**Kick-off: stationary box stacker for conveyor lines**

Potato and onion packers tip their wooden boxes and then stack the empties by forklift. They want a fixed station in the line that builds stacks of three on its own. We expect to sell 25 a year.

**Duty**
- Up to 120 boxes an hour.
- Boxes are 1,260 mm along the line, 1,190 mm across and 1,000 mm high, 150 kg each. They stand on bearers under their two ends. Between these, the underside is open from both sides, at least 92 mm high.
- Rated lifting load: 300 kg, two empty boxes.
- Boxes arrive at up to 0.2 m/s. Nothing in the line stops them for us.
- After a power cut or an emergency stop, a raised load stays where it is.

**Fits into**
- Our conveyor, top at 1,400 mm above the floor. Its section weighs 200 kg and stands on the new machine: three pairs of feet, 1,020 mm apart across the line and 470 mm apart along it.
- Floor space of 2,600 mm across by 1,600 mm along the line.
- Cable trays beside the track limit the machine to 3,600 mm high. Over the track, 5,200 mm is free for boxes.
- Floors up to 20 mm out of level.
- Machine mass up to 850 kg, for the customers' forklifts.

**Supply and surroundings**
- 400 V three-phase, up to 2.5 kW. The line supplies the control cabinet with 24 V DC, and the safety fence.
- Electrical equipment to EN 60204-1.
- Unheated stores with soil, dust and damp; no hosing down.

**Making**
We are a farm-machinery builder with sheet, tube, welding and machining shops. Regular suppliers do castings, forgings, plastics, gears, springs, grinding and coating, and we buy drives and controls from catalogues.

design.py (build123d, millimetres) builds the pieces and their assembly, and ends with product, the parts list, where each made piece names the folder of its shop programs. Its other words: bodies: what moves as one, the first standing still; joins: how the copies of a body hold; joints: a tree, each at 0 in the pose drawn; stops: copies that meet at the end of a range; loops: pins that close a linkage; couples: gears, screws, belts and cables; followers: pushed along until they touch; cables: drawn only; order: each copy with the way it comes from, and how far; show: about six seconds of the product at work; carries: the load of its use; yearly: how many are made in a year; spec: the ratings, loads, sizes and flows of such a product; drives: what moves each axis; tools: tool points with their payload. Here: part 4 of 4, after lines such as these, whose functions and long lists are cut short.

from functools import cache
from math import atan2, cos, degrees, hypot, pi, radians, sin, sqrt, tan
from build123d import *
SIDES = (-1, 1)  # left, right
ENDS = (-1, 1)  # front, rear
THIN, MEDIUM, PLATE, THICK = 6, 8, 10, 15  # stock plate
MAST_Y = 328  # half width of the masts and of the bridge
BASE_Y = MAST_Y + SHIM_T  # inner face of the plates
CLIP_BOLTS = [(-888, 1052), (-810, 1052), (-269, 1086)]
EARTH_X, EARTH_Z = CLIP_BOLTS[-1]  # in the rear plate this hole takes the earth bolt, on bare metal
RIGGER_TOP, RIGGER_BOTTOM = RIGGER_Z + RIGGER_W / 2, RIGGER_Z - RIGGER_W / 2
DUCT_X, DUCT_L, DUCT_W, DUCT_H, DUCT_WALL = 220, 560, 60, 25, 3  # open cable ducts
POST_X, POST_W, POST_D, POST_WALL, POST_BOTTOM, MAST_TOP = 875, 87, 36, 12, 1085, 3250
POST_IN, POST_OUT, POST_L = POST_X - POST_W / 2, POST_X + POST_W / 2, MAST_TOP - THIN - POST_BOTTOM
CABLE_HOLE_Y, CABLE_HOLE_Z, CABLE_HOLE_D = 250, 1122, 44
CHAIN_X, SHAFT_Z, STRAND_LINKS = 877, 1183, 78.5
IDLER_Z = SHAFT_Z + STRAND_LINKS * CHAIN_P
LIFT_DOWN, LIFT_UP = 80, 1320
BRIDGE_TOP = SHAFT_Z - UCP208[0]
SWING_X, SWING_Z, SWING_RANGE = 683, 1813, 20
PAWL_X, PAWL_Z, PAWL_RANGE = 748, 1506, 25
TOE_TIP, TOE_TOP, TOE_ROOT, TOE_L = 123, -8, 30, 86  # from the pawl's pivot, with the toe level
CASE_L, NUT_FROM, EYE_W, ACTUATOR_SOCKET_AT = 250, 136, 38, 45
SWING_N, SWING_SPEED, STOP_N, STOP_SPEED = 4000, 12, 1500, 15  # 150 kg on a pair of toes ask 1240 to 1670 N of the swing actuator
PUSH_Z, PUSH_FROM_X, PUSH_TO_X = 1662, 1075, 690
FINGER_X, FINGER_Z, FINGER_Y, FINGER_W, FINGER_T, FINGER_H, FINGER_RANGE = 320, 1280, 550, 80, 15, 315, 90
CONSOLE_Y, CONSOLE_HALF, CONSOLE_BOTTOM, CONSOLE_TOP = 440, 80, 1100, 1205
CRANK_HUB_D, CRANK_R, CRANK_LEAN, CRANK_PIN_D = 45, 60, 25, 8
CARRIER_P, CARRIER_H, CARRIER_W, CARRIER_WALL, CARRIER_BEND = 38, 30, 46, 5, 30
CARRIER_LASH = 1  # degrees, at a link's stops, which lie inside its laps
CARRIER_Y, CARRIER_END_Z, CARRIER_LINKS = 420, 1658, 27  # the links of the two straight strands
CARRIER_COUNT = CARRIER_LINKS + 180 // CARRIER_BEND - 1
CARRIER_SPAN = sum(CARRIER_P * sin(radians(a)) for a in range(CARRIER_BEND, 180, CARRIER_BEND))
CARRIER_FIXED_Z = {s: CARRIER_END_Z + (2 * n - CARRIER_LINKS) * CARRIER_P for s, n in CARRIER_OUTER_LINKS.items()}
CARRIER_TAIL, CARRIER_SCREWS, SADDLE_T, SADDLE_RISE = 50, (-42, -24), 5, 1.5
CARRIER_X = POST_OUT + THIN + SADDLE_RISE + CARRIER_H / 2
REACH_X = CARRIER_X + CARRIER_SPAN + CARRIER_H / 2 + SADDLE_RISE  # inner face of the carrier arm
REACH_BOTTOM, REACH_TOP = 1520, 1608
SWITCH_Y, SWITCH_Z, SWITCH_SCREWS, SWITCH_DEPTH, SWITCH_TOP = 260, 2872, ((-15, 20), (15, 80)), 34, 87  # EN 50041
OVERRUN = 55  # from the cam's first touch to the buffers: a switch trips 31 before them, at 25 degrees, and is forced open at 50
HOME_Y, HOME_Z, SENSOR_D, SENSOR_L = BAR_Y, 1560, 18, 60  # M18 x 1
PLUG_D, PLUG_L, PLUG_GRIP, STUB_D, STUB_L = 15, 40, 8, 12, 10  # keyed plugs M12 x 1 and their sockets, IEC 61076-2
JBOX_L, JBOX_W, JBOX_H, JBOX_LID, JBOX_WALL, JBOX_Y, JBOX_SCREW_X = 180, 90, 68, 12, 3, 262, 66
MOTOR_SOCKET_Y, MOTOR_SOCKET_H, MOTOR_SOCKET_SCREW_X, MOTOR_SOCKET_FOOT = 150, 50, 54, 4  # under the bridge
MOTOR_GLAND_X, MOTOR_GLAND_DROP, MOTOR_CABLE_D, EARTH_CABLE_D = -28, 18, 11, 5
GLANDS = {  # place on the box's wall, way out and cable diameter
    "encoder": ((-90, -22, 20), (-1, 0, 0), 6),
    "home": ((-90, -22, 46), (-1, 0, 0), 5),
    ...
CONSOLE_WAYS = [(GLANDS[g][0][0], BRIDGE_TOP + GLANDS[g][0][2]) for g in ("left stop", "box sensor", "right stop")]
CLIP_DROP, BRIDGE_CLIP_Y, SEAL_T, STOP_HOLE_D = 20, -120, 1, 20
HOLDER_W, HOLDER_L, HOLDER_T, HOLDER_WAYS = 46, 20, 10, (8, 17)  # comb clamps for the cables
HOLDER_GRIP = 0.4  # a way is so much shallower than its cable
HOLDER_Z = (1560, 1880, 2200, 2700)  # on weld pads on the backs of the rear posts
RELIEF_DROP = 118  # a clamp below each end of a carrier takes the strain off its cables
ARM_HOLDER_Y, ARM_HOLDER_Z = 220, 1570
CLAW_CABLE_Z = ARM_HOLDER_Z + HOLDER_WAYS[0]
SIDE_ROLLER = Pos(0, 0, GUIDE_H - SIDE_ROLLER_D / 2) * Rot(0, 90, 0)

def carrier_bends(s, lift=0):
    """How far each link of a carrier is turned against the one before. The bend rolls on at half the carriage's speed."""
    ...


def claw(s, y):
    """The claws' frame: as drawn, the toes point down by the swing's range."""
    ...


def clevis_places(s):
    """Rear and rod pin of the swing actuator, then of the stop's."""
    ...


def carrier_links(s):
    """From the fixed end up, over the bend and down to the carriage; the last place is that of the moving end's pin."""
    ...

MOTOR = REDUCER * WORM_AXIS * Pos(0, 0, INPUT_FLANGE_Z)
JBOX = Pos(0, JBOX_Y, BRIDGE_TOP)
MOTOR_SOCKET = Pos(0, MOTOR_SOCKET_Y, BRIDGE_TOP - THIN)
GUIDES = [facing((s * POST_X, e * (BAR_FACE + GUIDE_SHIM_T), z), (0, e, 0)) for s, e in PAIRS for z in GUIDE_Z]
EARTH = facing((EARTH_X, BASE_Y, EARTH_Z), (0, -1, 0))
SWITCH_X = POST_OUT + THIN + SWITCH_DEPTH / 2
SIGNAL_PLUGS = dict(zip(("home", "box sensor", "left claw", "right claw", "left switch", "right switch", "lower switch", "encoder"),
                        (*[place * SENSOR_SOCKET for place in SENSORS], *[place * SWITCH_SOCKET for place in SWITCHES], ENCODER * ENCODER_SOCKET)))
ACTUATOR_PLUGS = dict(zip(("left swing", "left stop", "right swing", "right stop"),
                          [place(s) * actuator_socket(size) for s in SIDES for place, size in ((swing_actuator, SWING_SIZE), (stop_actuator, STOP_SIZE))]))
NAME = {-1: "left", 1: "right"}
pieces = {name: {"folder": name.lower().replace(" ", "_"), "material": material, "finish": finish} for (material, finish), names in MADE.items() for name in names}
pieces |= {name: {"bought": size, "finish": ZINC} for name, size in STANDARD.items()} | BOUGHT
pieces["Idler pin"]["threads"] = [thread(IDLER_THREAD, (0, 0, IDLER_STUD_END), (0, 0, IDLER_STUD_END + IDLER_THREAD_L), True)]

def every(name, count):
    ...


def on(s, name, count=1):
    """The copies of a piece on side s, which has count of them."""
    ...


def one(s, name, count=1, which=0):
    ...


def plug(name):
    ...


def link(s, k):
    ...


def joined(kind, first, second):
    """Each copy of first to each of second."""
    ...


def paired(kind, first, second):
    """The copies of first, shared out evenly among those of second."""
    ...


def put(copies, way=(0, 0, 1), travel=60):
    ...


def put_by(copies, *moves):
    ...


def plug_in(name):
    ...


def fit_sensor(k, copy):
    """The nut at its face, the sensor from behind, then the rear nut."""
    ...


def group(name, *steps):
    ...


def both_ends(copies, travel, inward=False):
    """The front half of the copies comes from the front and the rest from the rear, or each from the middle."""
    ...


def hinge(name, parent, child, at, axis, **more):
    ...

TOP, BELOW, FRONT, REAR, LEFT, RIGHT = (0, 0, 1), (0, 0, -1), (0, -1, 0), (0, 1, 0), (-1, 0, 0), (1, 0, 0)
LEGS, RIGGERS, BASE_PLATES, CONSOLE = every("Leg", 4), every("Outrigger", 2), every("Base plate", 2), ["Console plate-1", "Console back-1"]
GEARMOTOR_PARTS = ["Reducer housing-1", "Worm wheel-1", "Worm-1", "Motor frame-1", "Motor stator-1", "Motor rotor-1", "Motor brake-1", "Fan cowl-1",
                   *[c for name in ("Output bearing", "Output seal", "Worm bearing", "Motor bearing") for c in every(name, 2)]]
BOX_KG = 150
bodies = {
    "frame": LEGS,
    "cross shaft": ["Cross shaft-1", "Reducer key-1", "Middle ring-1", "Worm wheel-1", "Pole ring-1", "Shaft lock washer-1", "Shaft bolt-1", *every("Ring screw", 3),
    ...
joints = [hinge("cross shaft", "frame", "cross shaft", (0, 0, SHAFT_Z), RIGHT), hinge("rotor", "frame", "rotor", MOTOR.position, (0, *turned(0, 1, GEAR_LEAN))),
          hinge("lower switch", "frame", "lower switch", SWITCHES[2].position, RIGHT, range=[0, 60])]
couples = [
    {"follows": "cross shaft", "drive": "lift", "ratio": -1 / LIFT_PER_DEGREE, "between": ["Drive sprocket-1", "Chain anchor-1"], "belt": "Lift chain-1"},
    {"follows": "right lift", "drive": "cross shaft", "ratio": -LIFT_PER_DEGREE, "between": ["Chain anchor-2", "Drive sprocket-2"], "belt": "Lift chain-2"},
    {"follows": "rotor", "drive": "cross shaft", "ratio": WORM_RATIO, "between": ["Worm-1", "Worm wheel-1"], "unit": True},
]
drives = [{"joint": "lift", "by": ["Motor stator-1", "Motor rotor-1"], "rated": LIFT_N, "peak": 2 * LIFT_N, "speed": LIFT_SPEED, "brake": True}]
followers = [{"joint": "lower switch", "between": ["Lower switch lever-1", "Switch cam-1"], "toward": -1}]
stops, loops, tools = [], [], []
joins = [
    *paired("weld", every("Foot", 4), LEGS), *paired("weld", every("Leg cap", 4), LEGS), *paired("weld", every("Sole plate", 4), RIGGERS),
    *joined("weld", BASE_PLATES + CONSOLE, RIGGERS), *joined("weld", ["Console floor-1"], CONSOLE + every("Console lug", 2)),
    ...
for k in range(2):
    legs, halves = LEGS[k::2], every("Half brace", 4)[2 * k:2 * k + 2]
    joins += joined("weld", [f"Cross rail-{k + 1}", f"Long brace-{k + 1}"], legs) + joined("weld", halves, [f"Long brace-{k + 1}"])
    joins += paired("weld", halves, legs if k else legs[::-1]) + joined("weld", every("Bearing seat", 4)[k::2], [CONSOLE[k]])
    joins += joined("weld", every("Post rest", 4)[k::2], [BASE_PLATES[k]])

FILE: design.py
order = [
    group("stand", put(every("Foot", 4)), put(LEGS), put(every("Leg cap", 4)), *both_ends(every("Cross rail", 2), 100),
          *both_ends(every("Long brace", 2), 100), *both_ends(every("Half brace", 4), 100),
          *[put(on(s, "Side rail") + on(s, "Side brace"), (s, 0, 0), 100) for s in SIDES]),
    group("base", put(RIGGERS), *both_ends(BASE_PLATES, 420), put(every("Sole plate", 4), BELOW), put(CONSOLE, TOP, 120),
          put(["Console floor-1"], BELOW), put(every("Console lug", 2), TOP, 150), put(every("Console rib", 2), TOP, 150), put(every("Bearing seat", 4)),
          put(["Console tab-1"], REAR), put(every("Post rest", 4), BELOW), put(every("Cable duct", 2))),
    put(["@stand"]), put(every("Lock nut", 4)), put(every("Levelling stud", 4), TOP, 100), put(every("Levelling nut", 4), TOP, 100),
    put(["@base"], TOP, 100), put(every("Base nut", 4), TOP, 40), put(["Bridge-1"], TOP, 150), put(every("Bridge shim", 2), BELOW, 80),
    *[put(every(name, 4)[k::2], (0, way * e, 0), 45) for name, way in (("Bridge washer", 1), ("Bridge bolt", 1), ("Bridge nut", -1)) for k, e in enumerate(ENDS)],
    put(every("Clip bolt", 3), FRONT), put(every("Cable clip", 3), REAR, 30), put(every("Clip nut", 3), REAR, 30),
    put(["Clip bolt-4"]), put(["Cable clip-4"], BELOW, 30), put(["Clip nut-4"], BELOW, 30), put(["Motor socket-1"], BELOW, 80), put(every("Socket screw", 2), BELOW),
    put(["Earth bolt-1"], REAR, 40), put(["Earth lug-1"], FRONT, 30), put(["Earth lock washer-1"], FRONT, 30), put(["Earth nut-1"], FRONT, 30),
    put(every("Console grommet", 3), FRONT, 12), put(["Console grommet-4"], REAR, 20),
    put(["Junction box-1", "Supply socket-1", "Terminals-1"], TOP, 100), put(every("Box washer", 2), TOP, 90), put(every("Box screw", 2), TOP, 90), put(["Junction lid-1"]), put(every("Lid screw", 4)),
    *fit_sensor(1, "Box sensor-1"), plug_in("box sensor"),
    group("shaft", put(["Cross shaft-1"]), put(["Middle bearing-1", "Middle ring-1"], RIGHT, 1000), put(every("Sprocket key", 2)),
          *[put(on(s, "Drive sprocket"), (s, 0, 0), 320) for s in SIDES], put(every("Sprocket screw", 2), BELOW), put(["Ring screw-2"])),
    put(["@shaft"], TOP, 400), put(every("Middle bearing washer", 2)), put(every("Middle bearing bolt", 2)), put(every("Middle bearing nut", 2), BELOW, 30),
]

for s in SIDES:
    side, out, inward = NAME[s], (s, 0, 0), (-s, 0, 0)
    lift = "lift" if s < 0 else "right lift"
    carriage, swing, claws, finger = (f"{side} {name}" for name in ("carriage", "swing frame", "claws", "finger"))
    posts, head, back = on(s, "Post", 2), on(s, "Head plate"), on(s, "Back plate")
    lugs, buffers, bars = on(s, "Buffer lug", 4), on(s, "Buffer", 4), on(s, "Roller bar", 2)
    washers, bolts = on(s, "End washer", 5), on(s, "End bolt", 5)
    pins, shims, clips = (on(s, f"Clevis {name}", 4) for name in ("pin", "shim", "clip"))
    arms, sides, lever = on(s, "Arm plate", 4), on(s, "Claw side", 4), f"{side.title()} switch lever-1"
    tabs = on(s, "Carrier tab") + on(s, "Switch tab") + ["Switch tab-3", "Sensor tab-1"] * (s < 0)
    sensor = 2 + (s > 0)
    locks, reliefs, relief_screws = on(s, "End lock washer", 5), on(s, "Strain relief", 3), on(s, "Relief screw", 3)
    holders, pads, holder_screws = (on(s, name, len(HOLDER_Z)) for name in ("Cable holder", "Holder pad", "Holder screw"))
    fittings = [*on(s, "Cheek", 2), *bars, *on(s, "Actuator bracket", 2), *on(s, "Chain keeper"), *on(s, "Level lug"), *on(s, "Switch cam")]

    def all_on(**counts):
        return [c for name, count in counts.items() for c in on(s, name.replace("_", " "), count)]

    bodies |= {
        carriage: back + fittings + washers[:2] + locks[:2] + bolts[:2] + reliefs[1:] + relief_screws[1:] + [pins[0], shims[0], clips[0]] + all_on(
            Carrier_arm=1, Chain_anchor=1, Anchor_lock_washer=2, Anchor_bolt=2, Level_screw=1, Level_nut=1,
            Guide_shim=4, Guide_stud=4, Guide_screw=16, Swing_pin=1, Carriage_grommet=1, Carrier_end=1, Carrier_end_screw=2),
        swing: arms + [pins[1], shims[1], clips[1], plug(f"{side} claw"), *every("Sensor nut", 8)[2 * sensor:][:2]] + all_on(
            Swing_tube=1, Swing_boss=2, Arm_web=2, Foot_boss=2, Heel_pin=2, Swing_lever=2, Swing_bush=2, Pawl_bush=2, Claw_tab=1, Claw_sensor=1),
        claws: sides + washers[2:4] + locks[2:4] + bolts[2:4] + all_on(Toe_plate=2, Horn_tube=2, Horn_web=2, Claw_hub=2, Pawl_shaft=1, Claw_pin=2),
        finger: [pins[3], shims[3], clips[3]] + all_on(Finger=1, Finger_shaft=1, Crank_hub=1, Crank_plate=2, Crank_pin=1, Stop_ring=2, Stop_ring_screw=2),
        f"{side} top sprocket": all_on(Top_sprocket=1, Idler_outer_ring=2),
        f"{side} switch": [lever],
    }
    joints += [
        {"name": lift, "type": "slide", "on": "frame", "moves": carriage, "at": [s * POST_X, 0, PUSH_Z], "axis": list(TOP), "range": [-LIFT_DOWN, LIFT_UP]},
        hinge(f"{side} top sprocket", "frame", f"{side} top sprocket", (s * CHAIN_X, 0, IDLER_Z), RIGHT),
        hinge(f"{side} swing", carriage, swing, (s * SWING_X, 0, SWING_Z), (0, s, 0), range=[0, SWING_RANGE]),
        # The claws' own weight lays their heels on the pins. They are no ratchet: the swing frame takes them past a box. Toes that land on
        # something give 50 upward, and the claw sensor stops the lift within that way.
        hinge(f"{side} pawl", swing, claws, (s * PAWL_X, 0, PAWL_Z), (0, s, 0), range=[0, PAWL_RANGE], holds_by="load"),
        hinge(f"{side} stop", "frame", finger, (s * FINGER_X, CONSOLE_Y, FINGER_Z), (0, -s, 0), range=[0, FINGER_RANGE]),
        hinge(f"{side} switch", "frame", f"{side} switch", (s * SWITCH_X, SWITCH_Y, SWITCH_Z), LEFT, range=[0, 60]),
    ]
    for k, place in enumerate(GUIDES[4 * (s > 0):][:4]):
        for name, piece, at, axis in (("roller", "Guide roller", place, REAR), ("side roller", "Side roller", place * SIDE_ROLLER, RIGHT)):
            bodies[f"{side} {name} {k + 1}"] = [one(s, piece, 4, k)]
            joints.append(hinge(f"{side} {name} {k + 1}", carriage, f"{side} {name} {k + 1}", at.position, axis))
    links = [c for pair in zip(on(s, "Outer link", CARRIER_COUNT // 2), on(s, "Inner link", CARRIER_COUNT // 2)) for c in pair]
    link_pins = on(s, "Carrier pin", 2 * CARRIER_COUNT + 2)
    bodies[carriage] += link_pins[-2:]
    loops.append({"between": [link(s, CARRIER_COUNT - 1), carriage], "at": list(carrier_links(s)[-1].position), "axis": list(REAR)})
    for k, (place, bend) in enumerate(zip(carrier_links(s), carrier_bends(s))):
        bodies[link(s, k)] = [links[k], *link_pins[2 * k:2 * k + 4] * (k % 2 == 0)]
        joints.append(hinge(link(s, k), link(s, k - 1) if k else "frame", link(s, k), place.position, (0, s, 0),
                            range=[-bend - CARRIER_LASH, CARRIER_BEND - bend + CARRIER_LASH], limp=True))
    eyes = clevis_places(s)
    for unit, parent, driven, rear_eye, rod_eye, stroke in (("Swing", carriage, swing, *eyes[:2], 55), ("Stop", "frame", finger, *eyes[2:], 85)):
        case, rod = f"{side} {unit.lower()} actuator", f"{side} {unit.lower()} rod"
        bodies |= {case: [one(s, f"{unit} actuator"), plug(f"{side} {unit.lower()}")], rod: on(s, f"{unit} rod")}
        joints += [hinge(case, parent, case, rear_eye, REAR, range=[-4, 4]),
                   {"name": rod, "type": "slide", "on": case, "moves": rod, "at": list(rear_eye), "axis": list((Vector(rod_eye) - Vector(rear_eye)).normalized()), "range": [0, stroke]}]
        loops.append({"between": [rod, driven], "at": list(rod_eye), "axis": list(REAR)})
    for name, unit, force, speed, arm in (("swing", "Swing", SWING_N, SWING_SPEED, SWING_Z - PUSH_Z), ("stop", "Stop", STOP_N, STOP_SPEED, CRANK_R * cos(radians(FINGER_RANGE / 2)))):
        torque = round(0.95 * force * arm / 1000)
        drives.append({"joint": f"{side} {name}", "by": [one(s, f"{unit} actuator"), one(s, f"{unit} rod")], "rated": torque, "peak": torque,
                       "speed": round(degrees(speed / (arm if name == "swing" else CRANK_R)), 1), "brake": True})
    couples.append({"follows": f"{side} top sprocket", "drive": "cross shaft", "between": [one(s, "Top sprocket"), one(s, "Drive sprocket")], "belt": one(s, "Lift chain")})
    followers.append({"joint": f"{side} switch", "between": [lever, one(s, "Switch cam")], "toward": -1})
    stops += [
        {"joint": lift, "at": -LIFT_DOWN, "between": [bars[0], buffers[0]]}, {"joint": lift, "at": LIFT_UP, "between": [bars[0], buffers[2]]},
        {"joint": f"{side} pawl", "at": 0, "between": [sides[0], one(s, "Heel pin", 2)]},
        {"joint": f"{side} pawl", "at": PAWL_RANGE, "between": [one(s, "Horn tube", 2), arms[0]]},
    ]
    tools.append({"on": one(s, "Toe plate", 2), "at": list((claw(s, 0) * Pos(-TOE_ROOT - TOE_L / 2, TOE_TOP, 0)).position), "payload_kg": BOX_KG})

    joins += [
        *joined("weld", on(s, "Side rail") + on(s, "Side brace"), on(s, "Leg", 2)),
        *joined("weld", head, posts + lugs[2:] + on(s, "Jack lug")), *paired("weld", on(s, "Post cap", 2), posts),
        *joined("weld", tabs + pads, posts[1:]), *joined("weld", lugs[:2], on(s, "Foot plate")),
        *joined("weld", fittings, back), *joined("weld", on(s, "Carrier arm"), on(s, "Actuator bracket", 2)),
        *joined("weld", on(s, "Swing boss", 2) + on(s, "Swing lever", 2), on(s, "Swing tube")),
        *[j for name in ("Swing boss", "Arm web", "Foot boss", "Heel pin") for j in paired("weld", arms, on(s, name, 2))],
        *[j for name in ("Toe plate", "Horn tube", "Horn web") for j in paired("weld", sides, on(s, name, 2))],
        *paired("weld", on(s, "Claw hub", 2), sides[1::2]), [one(s, "Claw tab"), one(s, "Heel pin", 2), "weld"],
        *joined("weld", on(s, "Finger"), on(s, "Finger shaft")), *joined("weld", on(s, "Crank plate", 2), on(s, "Crank hub")),
        *paired("press", on(s, "Swing bush", 2), on(s, "Swing boss", 2)), *paired("press", on(s, "Pawl bush", 2), on(s, "Foot boss", 2)),
        *paired("press", on(s, "Claw pin", 2), on(s, "Claw hub", 2)), *joined("press", on(s, "Claw pin", 2), on(s, "Pawl shaft")),
        *joined("press", on(s, "Crank pin"), on(s, "Crank hub") + on(s, "Finger shaft")), *joined("press", on(s, "Idler outer ring", 2), on(s, "Top sprocket")),
        *paired("snap", clips, pins), *joined("press", on(s, "Carriage grommet"), back),
    ]

    bushes, rings = on(s, "Swing bush", 2) + on(s, "Pawl bush", 2), list(zip(on(s, "Idler inner ring", 2), on(s, "Idler outer ring", 2)))
    toes_way = tuple(Vector(-s, 0, -tan(radians(SWING_RANGE))).normalized())
    for k, e in enumerate(ENDS):
        order.append(group(f"{side} claw {k + 1}", put([sides[2 * k + 1]]), put([one(s, "Claw hub", 2, k)], (0, -e, 0)),
                           *[put([one(s, name, 2, k)], (0, -e, 0)) for name in ("Toe plate", "Horn tube", "Horn web")], put([sides[2 * k]], (0, -e, 0))))
        order.append(group(f"{side} arm {k + 1}", put([arms[2 * k]]), *[put([one(s, name, 2, k)], (0, e, 0), 80) for name in ("Foot boss", "Heel pin", "Arm web")],
                           put([arms[2 * k + 1]], (0, e, 0)), put([one(s, "Swing boss", 2, k)], (0, e, 0), 80)))
    order += [
        group(swing, put(on(s, "Swing tube")), put(on(s, "Swing lever", 2), BELOW), *both_ends([f"@{side} arm 1", f"@{side} arm 2"], 60), put(on(s, "Claw tab"), REAR, 20)),
        group(f"{side} swing with claws", put([f"@{swing}"]), put(bushes[::2], FRONT), put(bushes[1::2], REAR), *fit_sensor(sensor, one(s, "Claw sensor")),
              put([f"@{side} claw 1", f"@{side} claw 2"], toes_way, 150), put(on(s, "Pawl shaft"), FRONT, 750),
              put(on(s, "Claw pin", 2), (s * sin(radians(SWING_RANGE)), 0, -cos(radians(SWING_RANGE))), 50),
              *both_ends(washers[2:4], 30), *both_ends(locks[2:4], 30), *both_ends(bolts[2:4], 40)),
        group(f"{side} carriage weldment", put(back), put(on(s, "Cheek", 2), inward), put(bars, out), put(on(s, "Chain keeper"), out), put(on(s, "Level lug"), out),
              put(on(s, "Actuator bracket", 2), out), put(on(s, "Switch cam"), out), put(on(s, "Carrier arm"), out)),
        group(carriage, put([f"@{side} carriage weldment"]), *both_ends(on(s, "Guide shim", 4), 20),
              *both_ends([c for unit in zip(on(s, "Guide stud", 4), on(s, "Guide roller", 4), on(s, "Side roller", 4)) for c in unit], 60),
              *[put_by(on(s, "Guide screw", 16)[8 * k:][:8], (0, -100 * e, 0), (0, 0, -500)) for k, e in enumerate(ENDS)],
              put(on(s, "Carriage grommet"), inward, 20),
              put(on(s, "Swing actuator") + on(s, "Swing rod"), inward, 300), put(pins[:1], FRONT, 70), put(shims[:1], REAR, 15), put(clips[:1], TOP, 20)),
        group(f"{side} mast weldment", put(posts), put(on(s, "Post cap", 2)), put(head + tabs, out), put(lugs[2:], inward), put(on(s, "Jack lug"), out), put(pads, REAR, 20)),
        group(f"{side} idler", put(on(s, "Top sprocket")), put(rings[0], out), put(on(s, "Idler spacer"), inward), put(rings[1], inward),
              put(on(s, "Idler pin"), out, 80), put(washers[4:], inward), put(locks[4:], inward), put(bolts[4:], inward)),
        group(f"{side} foot plate", put(on(s, "Foot plate")), put(lugs[:2], inward), put(buffers[:2]), put(on(s, "Mast grommet"), out)),
        # The foot plate goes on at the bench: it sets the posts' spacing, and its buffers keep the carriage in. Slung round its head plate,
        # the mast is set on the post rests and pushed in over the shaft's end, then shimmed, plumbed and bolted.
        group(f"{side} mast", put([f"@{side} mast weldment"]), put(buffers[2:], BELOW), put([f"@{side} idler"], inward, 120), put(on(s, "Tension plate"), out),
              put(on(s, "Idler nut"), out), put(on(s, "Jack nut"), BELOW), put(on(s, "Jack screw"), BELOW, 80), *fit_sensor(0, "Home sensor-1") * (s < 0),
              put([f"@{carriage}"], BELOW, 900), put([f"@{side} foot plate"], out, 100), put(on(s, "Foot plate bolt", 6), out)),
        put([f"@{side} mast"], out, 500), put(on(s, "Mast shim", 2), out, 80),
        *[put_by(on(s, "Mast nut", 10)[5 * k:][:5], (0, 0, 25), (0, -25 * e, 0), (-75 * s, 0, 0), (0, 0, 900)) for k, e in enumerate(ENDS)],
        *both_ends(on(s, "Mast washer", 10), 30), *both_ends(on(s, "Mast bolt", 10), 60),
        put(on(s, "Flange bearing") + on(s, "Flange ring"), out, 230), put(on(s, "Flange bolt", 4), out), put([f"Ring screw-{2 + s}"], TOP, 30),
        {"put": on(s, "Lift chain"), "in_place": "threaded"}, put(on(s, "Chain anchor"), FRONT, 40), put(on(s, "Anchor lock washer", 2), inward, 20), put(on(s, "Anchor bolt", 2), inward, 40),
        put(on(s, "Level nut"), TOP, 20), put(on(s, "Level screw"), TOP, 70),
        put([f"@{side} swing with claws"], inward, 250), put(on(s, "Swing pin"), FRONT, 560), *both_ends(washers[:2], 30), *both_ends(locks[:2], 30), *both_ends(bolts[:2], 40),
        put(pins[1:2], FRONT, 70), put(shims[1:2], REAR, 15), put(clips[1:2], TOP, 20), plug_in(f"{side} swing"), plug_in(f"{side} claw"),
        put(on(s, "Carrier foot") + links + link_pins + on(s, "Carrier end"), REAR, 80),
        put(on(s, "Carrier screw", 2), out, 20), put(on(s, "Carrier end screw", 2), out, 30),
        put(on(s, "Limit switch") + [lever], out), put(on(s, "Switch screw", 2), out), plug_in(f"{side} switch"), put(holders, REAR, 30), put(holder_screws, REAR, 20),
        put(reliefs[:1], out, 20), put(relief_screws[:1], out, 20), put(reliefs[1:], inward, 20), put(relief_screws[1:], inward, 20),
        group(f"{side} crank", put(on(s, "Crank hub")), *both_ends(on(s, "Crank plate", 2), 30)),
        group(f"{side} finger weldment", put(on(s, "Finger shaft")), put(on(s, "Finger"), REAR)),
        group(finger, put([f"@{side} finger weldment"]), put([one(s, "Stop bearing", 2, 1), one(s, "Stop ring", 2, 1)], FRONT, 180), put([f"@{side} crank"], FRONT, 130),
              put(on(s, "Crank pin")), put([one(s, "Stop bearing", 2), one(s, "Stop ring", 2)], FRONT, 70), put(on(s, "Stop ring screw", 2), TOP, 30),
              put(on(s, "Stop actuator") + on(s, "Stop rod"), BELOW), put(pins[3:], REAR, 70), put(shims[3:], FRONT, 9), put(clips[3:], TOP, 12)),
        put([f"@{finger}"], TOP, 200), put(on(s, "Stop bearing washer", 4)), put(on(s, "Stop bearing bolt", 4)), put(pins[2:3], REAR, 120), put(shims[2:3], FRONT, 15), put(clips[2:3], TOP, 20),
        plug_in(f"{side} stop"),
    ]
order += [
    put(["Limit switch-3", "Lower switch lever-1"], LEFT), put(every("Switch screw", 6)[4:], LEFT), plug_in("lower switch"), plug_in("home"),
    put(["Torque pin-1"], LEFT), put(["Pin lock washer-1"], RIGHT, 20), put(["Torque pin bolt-1"], RIGHT, 45), put(["Reducer key-1"], TOP, 30),
    group("torque arm", put(["Torque plate-1"]), put(["Torque eye-1"], RIGHT)),
    group("gearmotor", put(GEARMOTOR_PARTS), put(["@torque arm"], RIGHT), put(every("Torque lock washer", 4), RIGHT),
          put(every("Torque plate bolt", 4), RIGHT), put(["Bush shell-1", "Torque bush-1", "Bush core-1"], RIGHT)),
    put(["@gearmotor"], LEFT, 300), put(["End washer-11"], LEFT), put(["End lock washer-11"], LEFT), put(["End bolt-11"], LEFT),
    put(["Pole ring-1"], LEFT), put(["Shaft lock washer-1"], LEFT), put(["Shaft bolt-1"], LEFT), put(["Encoder-1"], LEFT), put(every("Encoder bolt", 4), LEFT), plug_in("encoder"),
]


def lead(d, *corners, finish="black rubber"):
    """A cable by corners (x, y, z) or (x, y, z, body), each bent at three diameters or more."""
    points = [Vector(c[:3]) for c in corners]
    owners = [c[3] if len(c) > 3 else "frame" for c in corners]
    through = []
    for k, (a, b) in enumerate(zip(points, points[1:])):
        first, last = k == 0, k == len(points) - 2
        heading, bend = (b - a).normalized(), min(4 * d, (b - a).length - 2 if first or last else (b - a).length / 2)
        start, end = a + heading * bend * (not first), b - heading * bend * (not last)
        through.append([owners[k], list(start), list(heading)])
        if (end - start).length > 1:
            through.append([owners[k + 1], list(end), list(heading)])
    return {"d": d, "finish": finish, "through": through}


def point(place, x, y, z):
    return tuple((place * Pos(x, y, z)).position)


def cable(name, *corners, reach=30, body="frame", **more):
    """From the terminals through its gland, then by corners, and over the last reach straight into its plug."""
    at, way, d = GLANDS[name]
    terminal = Vector(at) + JBOX.position - Vector(way) * (34 if way[0] else 24)
    ends = [(*point((SIGNAL_PLUGS | ACTUATOR_PLUGS)[name], 0, 0, PLUG_L - PLUG_GRIP + z), body) for z in (reach, 0)]
    return lead(d, tuple(terminal), *corners, *ends, **more)


def to_mast(name, x, *beside):
    """Corners from a side gland along the duct and through the foot plate as far as x, and on at that height to each y of beside."""
    at, (s, _, _), _ = GLANDS[name]
    y, layer = CABLE_HOLE_Y + at[1] * 0.4, 4.5 if at[2] > JBOX_H / 2 else -4.5
    in_duct, in_hole = RIGGER_TOP + DUCT_WALL + 8 + layer, CABLE_HOLE_Z + layer
    return [(s * 135, JBOX_Y + at[1], BRIDGE_TOP + at[2]), (s * (DUCT_X - 20), y, in_duct), (s * (DUCT_X + DUCT_L + 25), y, in_duct), (s * 880, y, in_hole),
            *[(s * x, v, in_hole) for v in (y, *beside)]]


def clamped(name):
    """How far a cable's middle lies off the steel under a comb clamp."""
    return (GLANDS[name][2] - HOLDER_GRIP) / 2


def up_post(name, x, y, way, top):
    """Corners from a side gland round the foot of the rear post, and up its back in one way of the holders."""
    s = GLANDS[name][1][0]
    back = (s * (POST_X + way), MAST_Y + MEDIUM + clamped(name))
    return [*to_mast(name, x, y), (s * x, y, 1250), (s * (x - 25), y, 1440), (*back, HOLDER_Z[0] - 35), (*back, top)]


def to_carriage(s, name, x, way, lane):
    """Corners up the post, through the carrier between its two strain reliefs, and forward along the carrier arm. lane: 1 is the rear way."""
    carriage, y, fixed = f"{NAME[s]} carriage", CARRIER_Y + lane * HOLDER_WAYS[0], CARRIER_FIXED_Z[s]
    tab, arm = s * (POST_OUT + THIN + clamped(name)), s * (REACH_X - clamped(name))
    low, rise, z = (v - lane * HOLDER_WAYS[0] for v in (REACH_BOTTOM - 32, CARRIER_Y - 55, ARM_HOLDER_Z))
    links = [(place.position.X, y, place.position.Z, link(s, k)) for k, place in enumerate(carrier_links(s)[:-1])]
    moving = [(s * (CARRIER_X + CARRIER_SPAN), y, CARRIER_END_Z - CARRIER_TAIL - 10), (arm, y, CARRIER_END_Z - RELIEF_DROP + 30), (arm, y, low), (arm, rise, low), (arm, rise - 75, z), (arm, 160, z)]
    return [*up_post(name, x, 352, way, fixed - 300), (tab, y, fixed - RELIEF_DROP - 50), (tab, y, fixed - RELIEF_DROP + 30), (s * CARRIER_X, y, fixed - CARRIER_TAIL - 10),
            *links, *[(*corner, carriage) for corner in moving]]


def swing_cable(s):
    name, x, z = f"{NAME[s]} swing", s * (PUSH_FROM_X - ACTUATOR_SOCKET_AT), ARM_HOLDER_Z - HOLDER_WAYS[0]
    return cable(name, *to_carriage(s, name, 962, HOLDER_WAYS[0], 1), (x, 70, z, f"{NAME[s]} carriage"), reach=33, body=f"{name} actuator")


def claw_cable(s):
    """In front of the back plate it hangs in a loop that opens as the frame swings in."""
    name, carriage, swing = f"{NAME[s]} claw", f"{NAME[s]} carriage", f"{NAME[s]} swing frame"
    return cable(name, *to_carriage(s, name, 974, HOLDER_WAYS[1], -1), *[(s * x, y, CLAW_CABLE_Z, carriage) for x, y in ((990, 70), (990, 0), (790, 0), (790, 70))],
                 reach=165, body=swing, finish="grey rubber")


def switch_cable(s):
    name, top = f"{NAME[s]} switch", SWITCH_Z + SWITCH_TOP + STUB_L + PLUG_L - PLUG_GRIP + 30
    return cable(name, *up_post(name, 968, 340, -HOLDER_WAYS[1], HOLDER_Z[-1] + 60), (s * SWITCH_X, MAST_Y + 10, top - 130), (s * SWITCH_X, MAST_Y + 10, top))


def stop_cable(s):
    (x, z), case = CONSOLE_WAYS[1 + s], f"{NAME[s]} stop actuator"
    corners = [(x, CONSOLE_Y - 42, z), (s * 120, CONSOLE_Y - 42, z - 25), (s * 120, CONSOLE_Y - 58, 1025, case)]
    return cable(f"{NAME[s]} stop", *corners, reach=65, body=case)


CLIP_Y, CLIP_Z = 7.1 - BASE_Y, [z - CLIP_DROP for _, z in CLIP_BOLTS]
# The cabinet stands apart, with isolator, 10 A breaker, inverter, brake contactor and rectifier, fused 24 V 25 A supply, four reversing relays,
# PLC and safety relay, and a stop button in its door. One cable of it plugs into the motor socket, another into the junction box's socket.
# The line's fence, with a second stop button and a door switch, guards the chains and claws; it is no part of this machine.
# Earth comes in with the motor's plug: to the motor in its cable, and to the frame by the earth lead.
# 400 V three-phase, 2.8 A (5.6 A peak), from the inverter: the motor, by a screened cable 4G1.5 + 2 x (2 x 0.75) that runs apart from all signals.
# 205 V DC, 0.15 A, from the brake contactor and rectifier: the brake, by one screened pair of that cable; the other takes the thermal protector to the inverter.
# 24 V DC, 22 A, from the reversing relays: the swing actuators (8 A each) and the stop actuators (3 A each), by cables of 5 x 1, whose
#   other three cores bring each actuator's "in" and "out" signals to eight inputs of the PLC.
#   Each branch has its own fuse in the cabinet: 10 A a swing actuator, 4 A a stop actuator, 2 A for sensors and end signals, 2 A for the safety circuit.
# 24 V DC, 0.5 A, to further inputs of the PLC: encoder, home sensor, box sensor and the two claw sensors, each by the cable of its name.
# 24 V DC, two channels, to the safety relay: the stop buttons, the door switch and the three limit switches (two at the top, one at the bottom, none worked
#   in a normal cycle). It opens the inverter's safe torque off, the brake contactor, so that the springs apply the brake, and the reversing relays' supply.
# The PLC swings the claws in only with both stops up and a box seen at them. It lifts only when both swing actuators give the same end signal, and lowers
#   past the landing height only with both out. A claw sensor stops the way down. The inverter holds the pull to the rated force upward and a third of it downward.
cables = [
    lead(MOTOR_CABLE_D, *[point(MOTOR_SOCKET, MOTOR_GLAND_X, y, -MOTOR_GLAND_DROP) for y in (-5, -100)], *[(MOTOR_GLAND_X, BRIDGE_CLIP_Y + y, BRIDGE_TOP - THIN - 7.1) for y in (60, -70)],
         (-170, CLIP_Y, CLIP_Z[2]), (-330, CLIP_Y, CLIP_Z[2]), (-410, CLIP_Y, CLIP_Z[0]), (-955, CLIP_Y, CLIP_Z[0]), (-955, -240, 1160), (-955, -215, 1346),
         *[point(MOTOR, 22, -102, z) for z in (7, 97)]),
    lead(EARTH_CABLE_D, *[point(MOTOR_SOCKET, MOTOR_GLAND_X, y, -MOTOR_GLAND_DROP) for y in (5, 65)], (-160, MOTOR_SOCKET_Y + 65, EARTH_Z),
         *[point(EARTH, x, 0, 4.5) for x in (109, 31)], finish="#78b428 plastic"),
    cable("box sensor", (0, FINGER_Y + 5, CONSOLE_WAYS[1][1]), (0, FINGER_Y + 5, 1085)),
    cable("encoder", *to_mast("encoder", 1090), reach=60),
    cable("home", *to_mast("home", 1045), (-1045, HOME_Y, 1300), reach=40),
    cable("lower switch", *to_mast("lower switch", 957, 312), (-957, 312, 1230)),
    *[make(s) for s in SIDES for make in (swing_cable, claw_cable, switch_cable, stop_cable)],
]


def lift_run(start, end, seconds, also=None):
    """The lift's travel in steps of one carrier link, with the links that bend or straighten in each."""
    marks = sorted({start, end, *[h for h in range(0, LIFT_UP, 2 * CARRIER_P) if min(start, end) < h < max(start, end)]}, reverse=end < start)
    steps = []
    for a, b in zip(marks, marks[1:]):
        move = {"lift": b} | {joint: round(value * (b - start) / (end - start), 2) for joint, value in (also or {}).items()}
        for s in SIDES:
            bends = zip(carrier_bends(s), carrier_bends(s, a), carrier_bends(s, b))
            move |= {link(s, k): round(now - drawn, 2) for k, (drawn, before, now) in enumerate(bends) if now != before}
        steps.append({"move": move, "seconds": round(seconds * (b - a) / (end - start), 3), "steady": True})
    return steps


BOX_H = 1000
TAKE, HIGH = OVERRUN + 5 - LIFT_DOWN, LIFT_UP - OVERRUN - 5  # the working stroke ends 5 short of the limit switches
LAND = TAKE + BOX_H
product = {
    "name": "Twin-mast box stacker",
    "yearly": 25,
    "pieces": pieces,
    "bodies": bodies,
    "joins": joins,
    "joints": joints,
    "stops": stops,
    "loops": loops,
    "couples": couples,
    "followers": followers,
    "drives": drives,
    "tools": tools,
    "cables": cables,
    "order": order,
    "carries": [{"on": every("Toe plate", 4), "newtons": round(2 * BOX_KG * 9.81)}],
    "show": [
        *lift_run(0, TAKE, 0.3),
        {"move": {"left swing": SWING_RANGE, "right swing": SWING_RANGE}, "seconds": 0.8},
        *lift_run(TAKE, HIGH, 1.9),
        *lift_run(HIGH, LAND, 0.7),
        {"move": {"left swing": 0, "right swing": 0}, "seconds": 0.7},
        *lift_run(LAND, 0, 1.4, {"left stop": FINGER_RANGE, "right stop": FINGER_RANGE}),
        {"move": {"left stop": 0, "right stop": 0}, "seconds": 0.7},
    ],
    "spec": {"grams": 750000, "size": [None, None, MAST_TOP], "volts": 400, "watts": 1900},
}
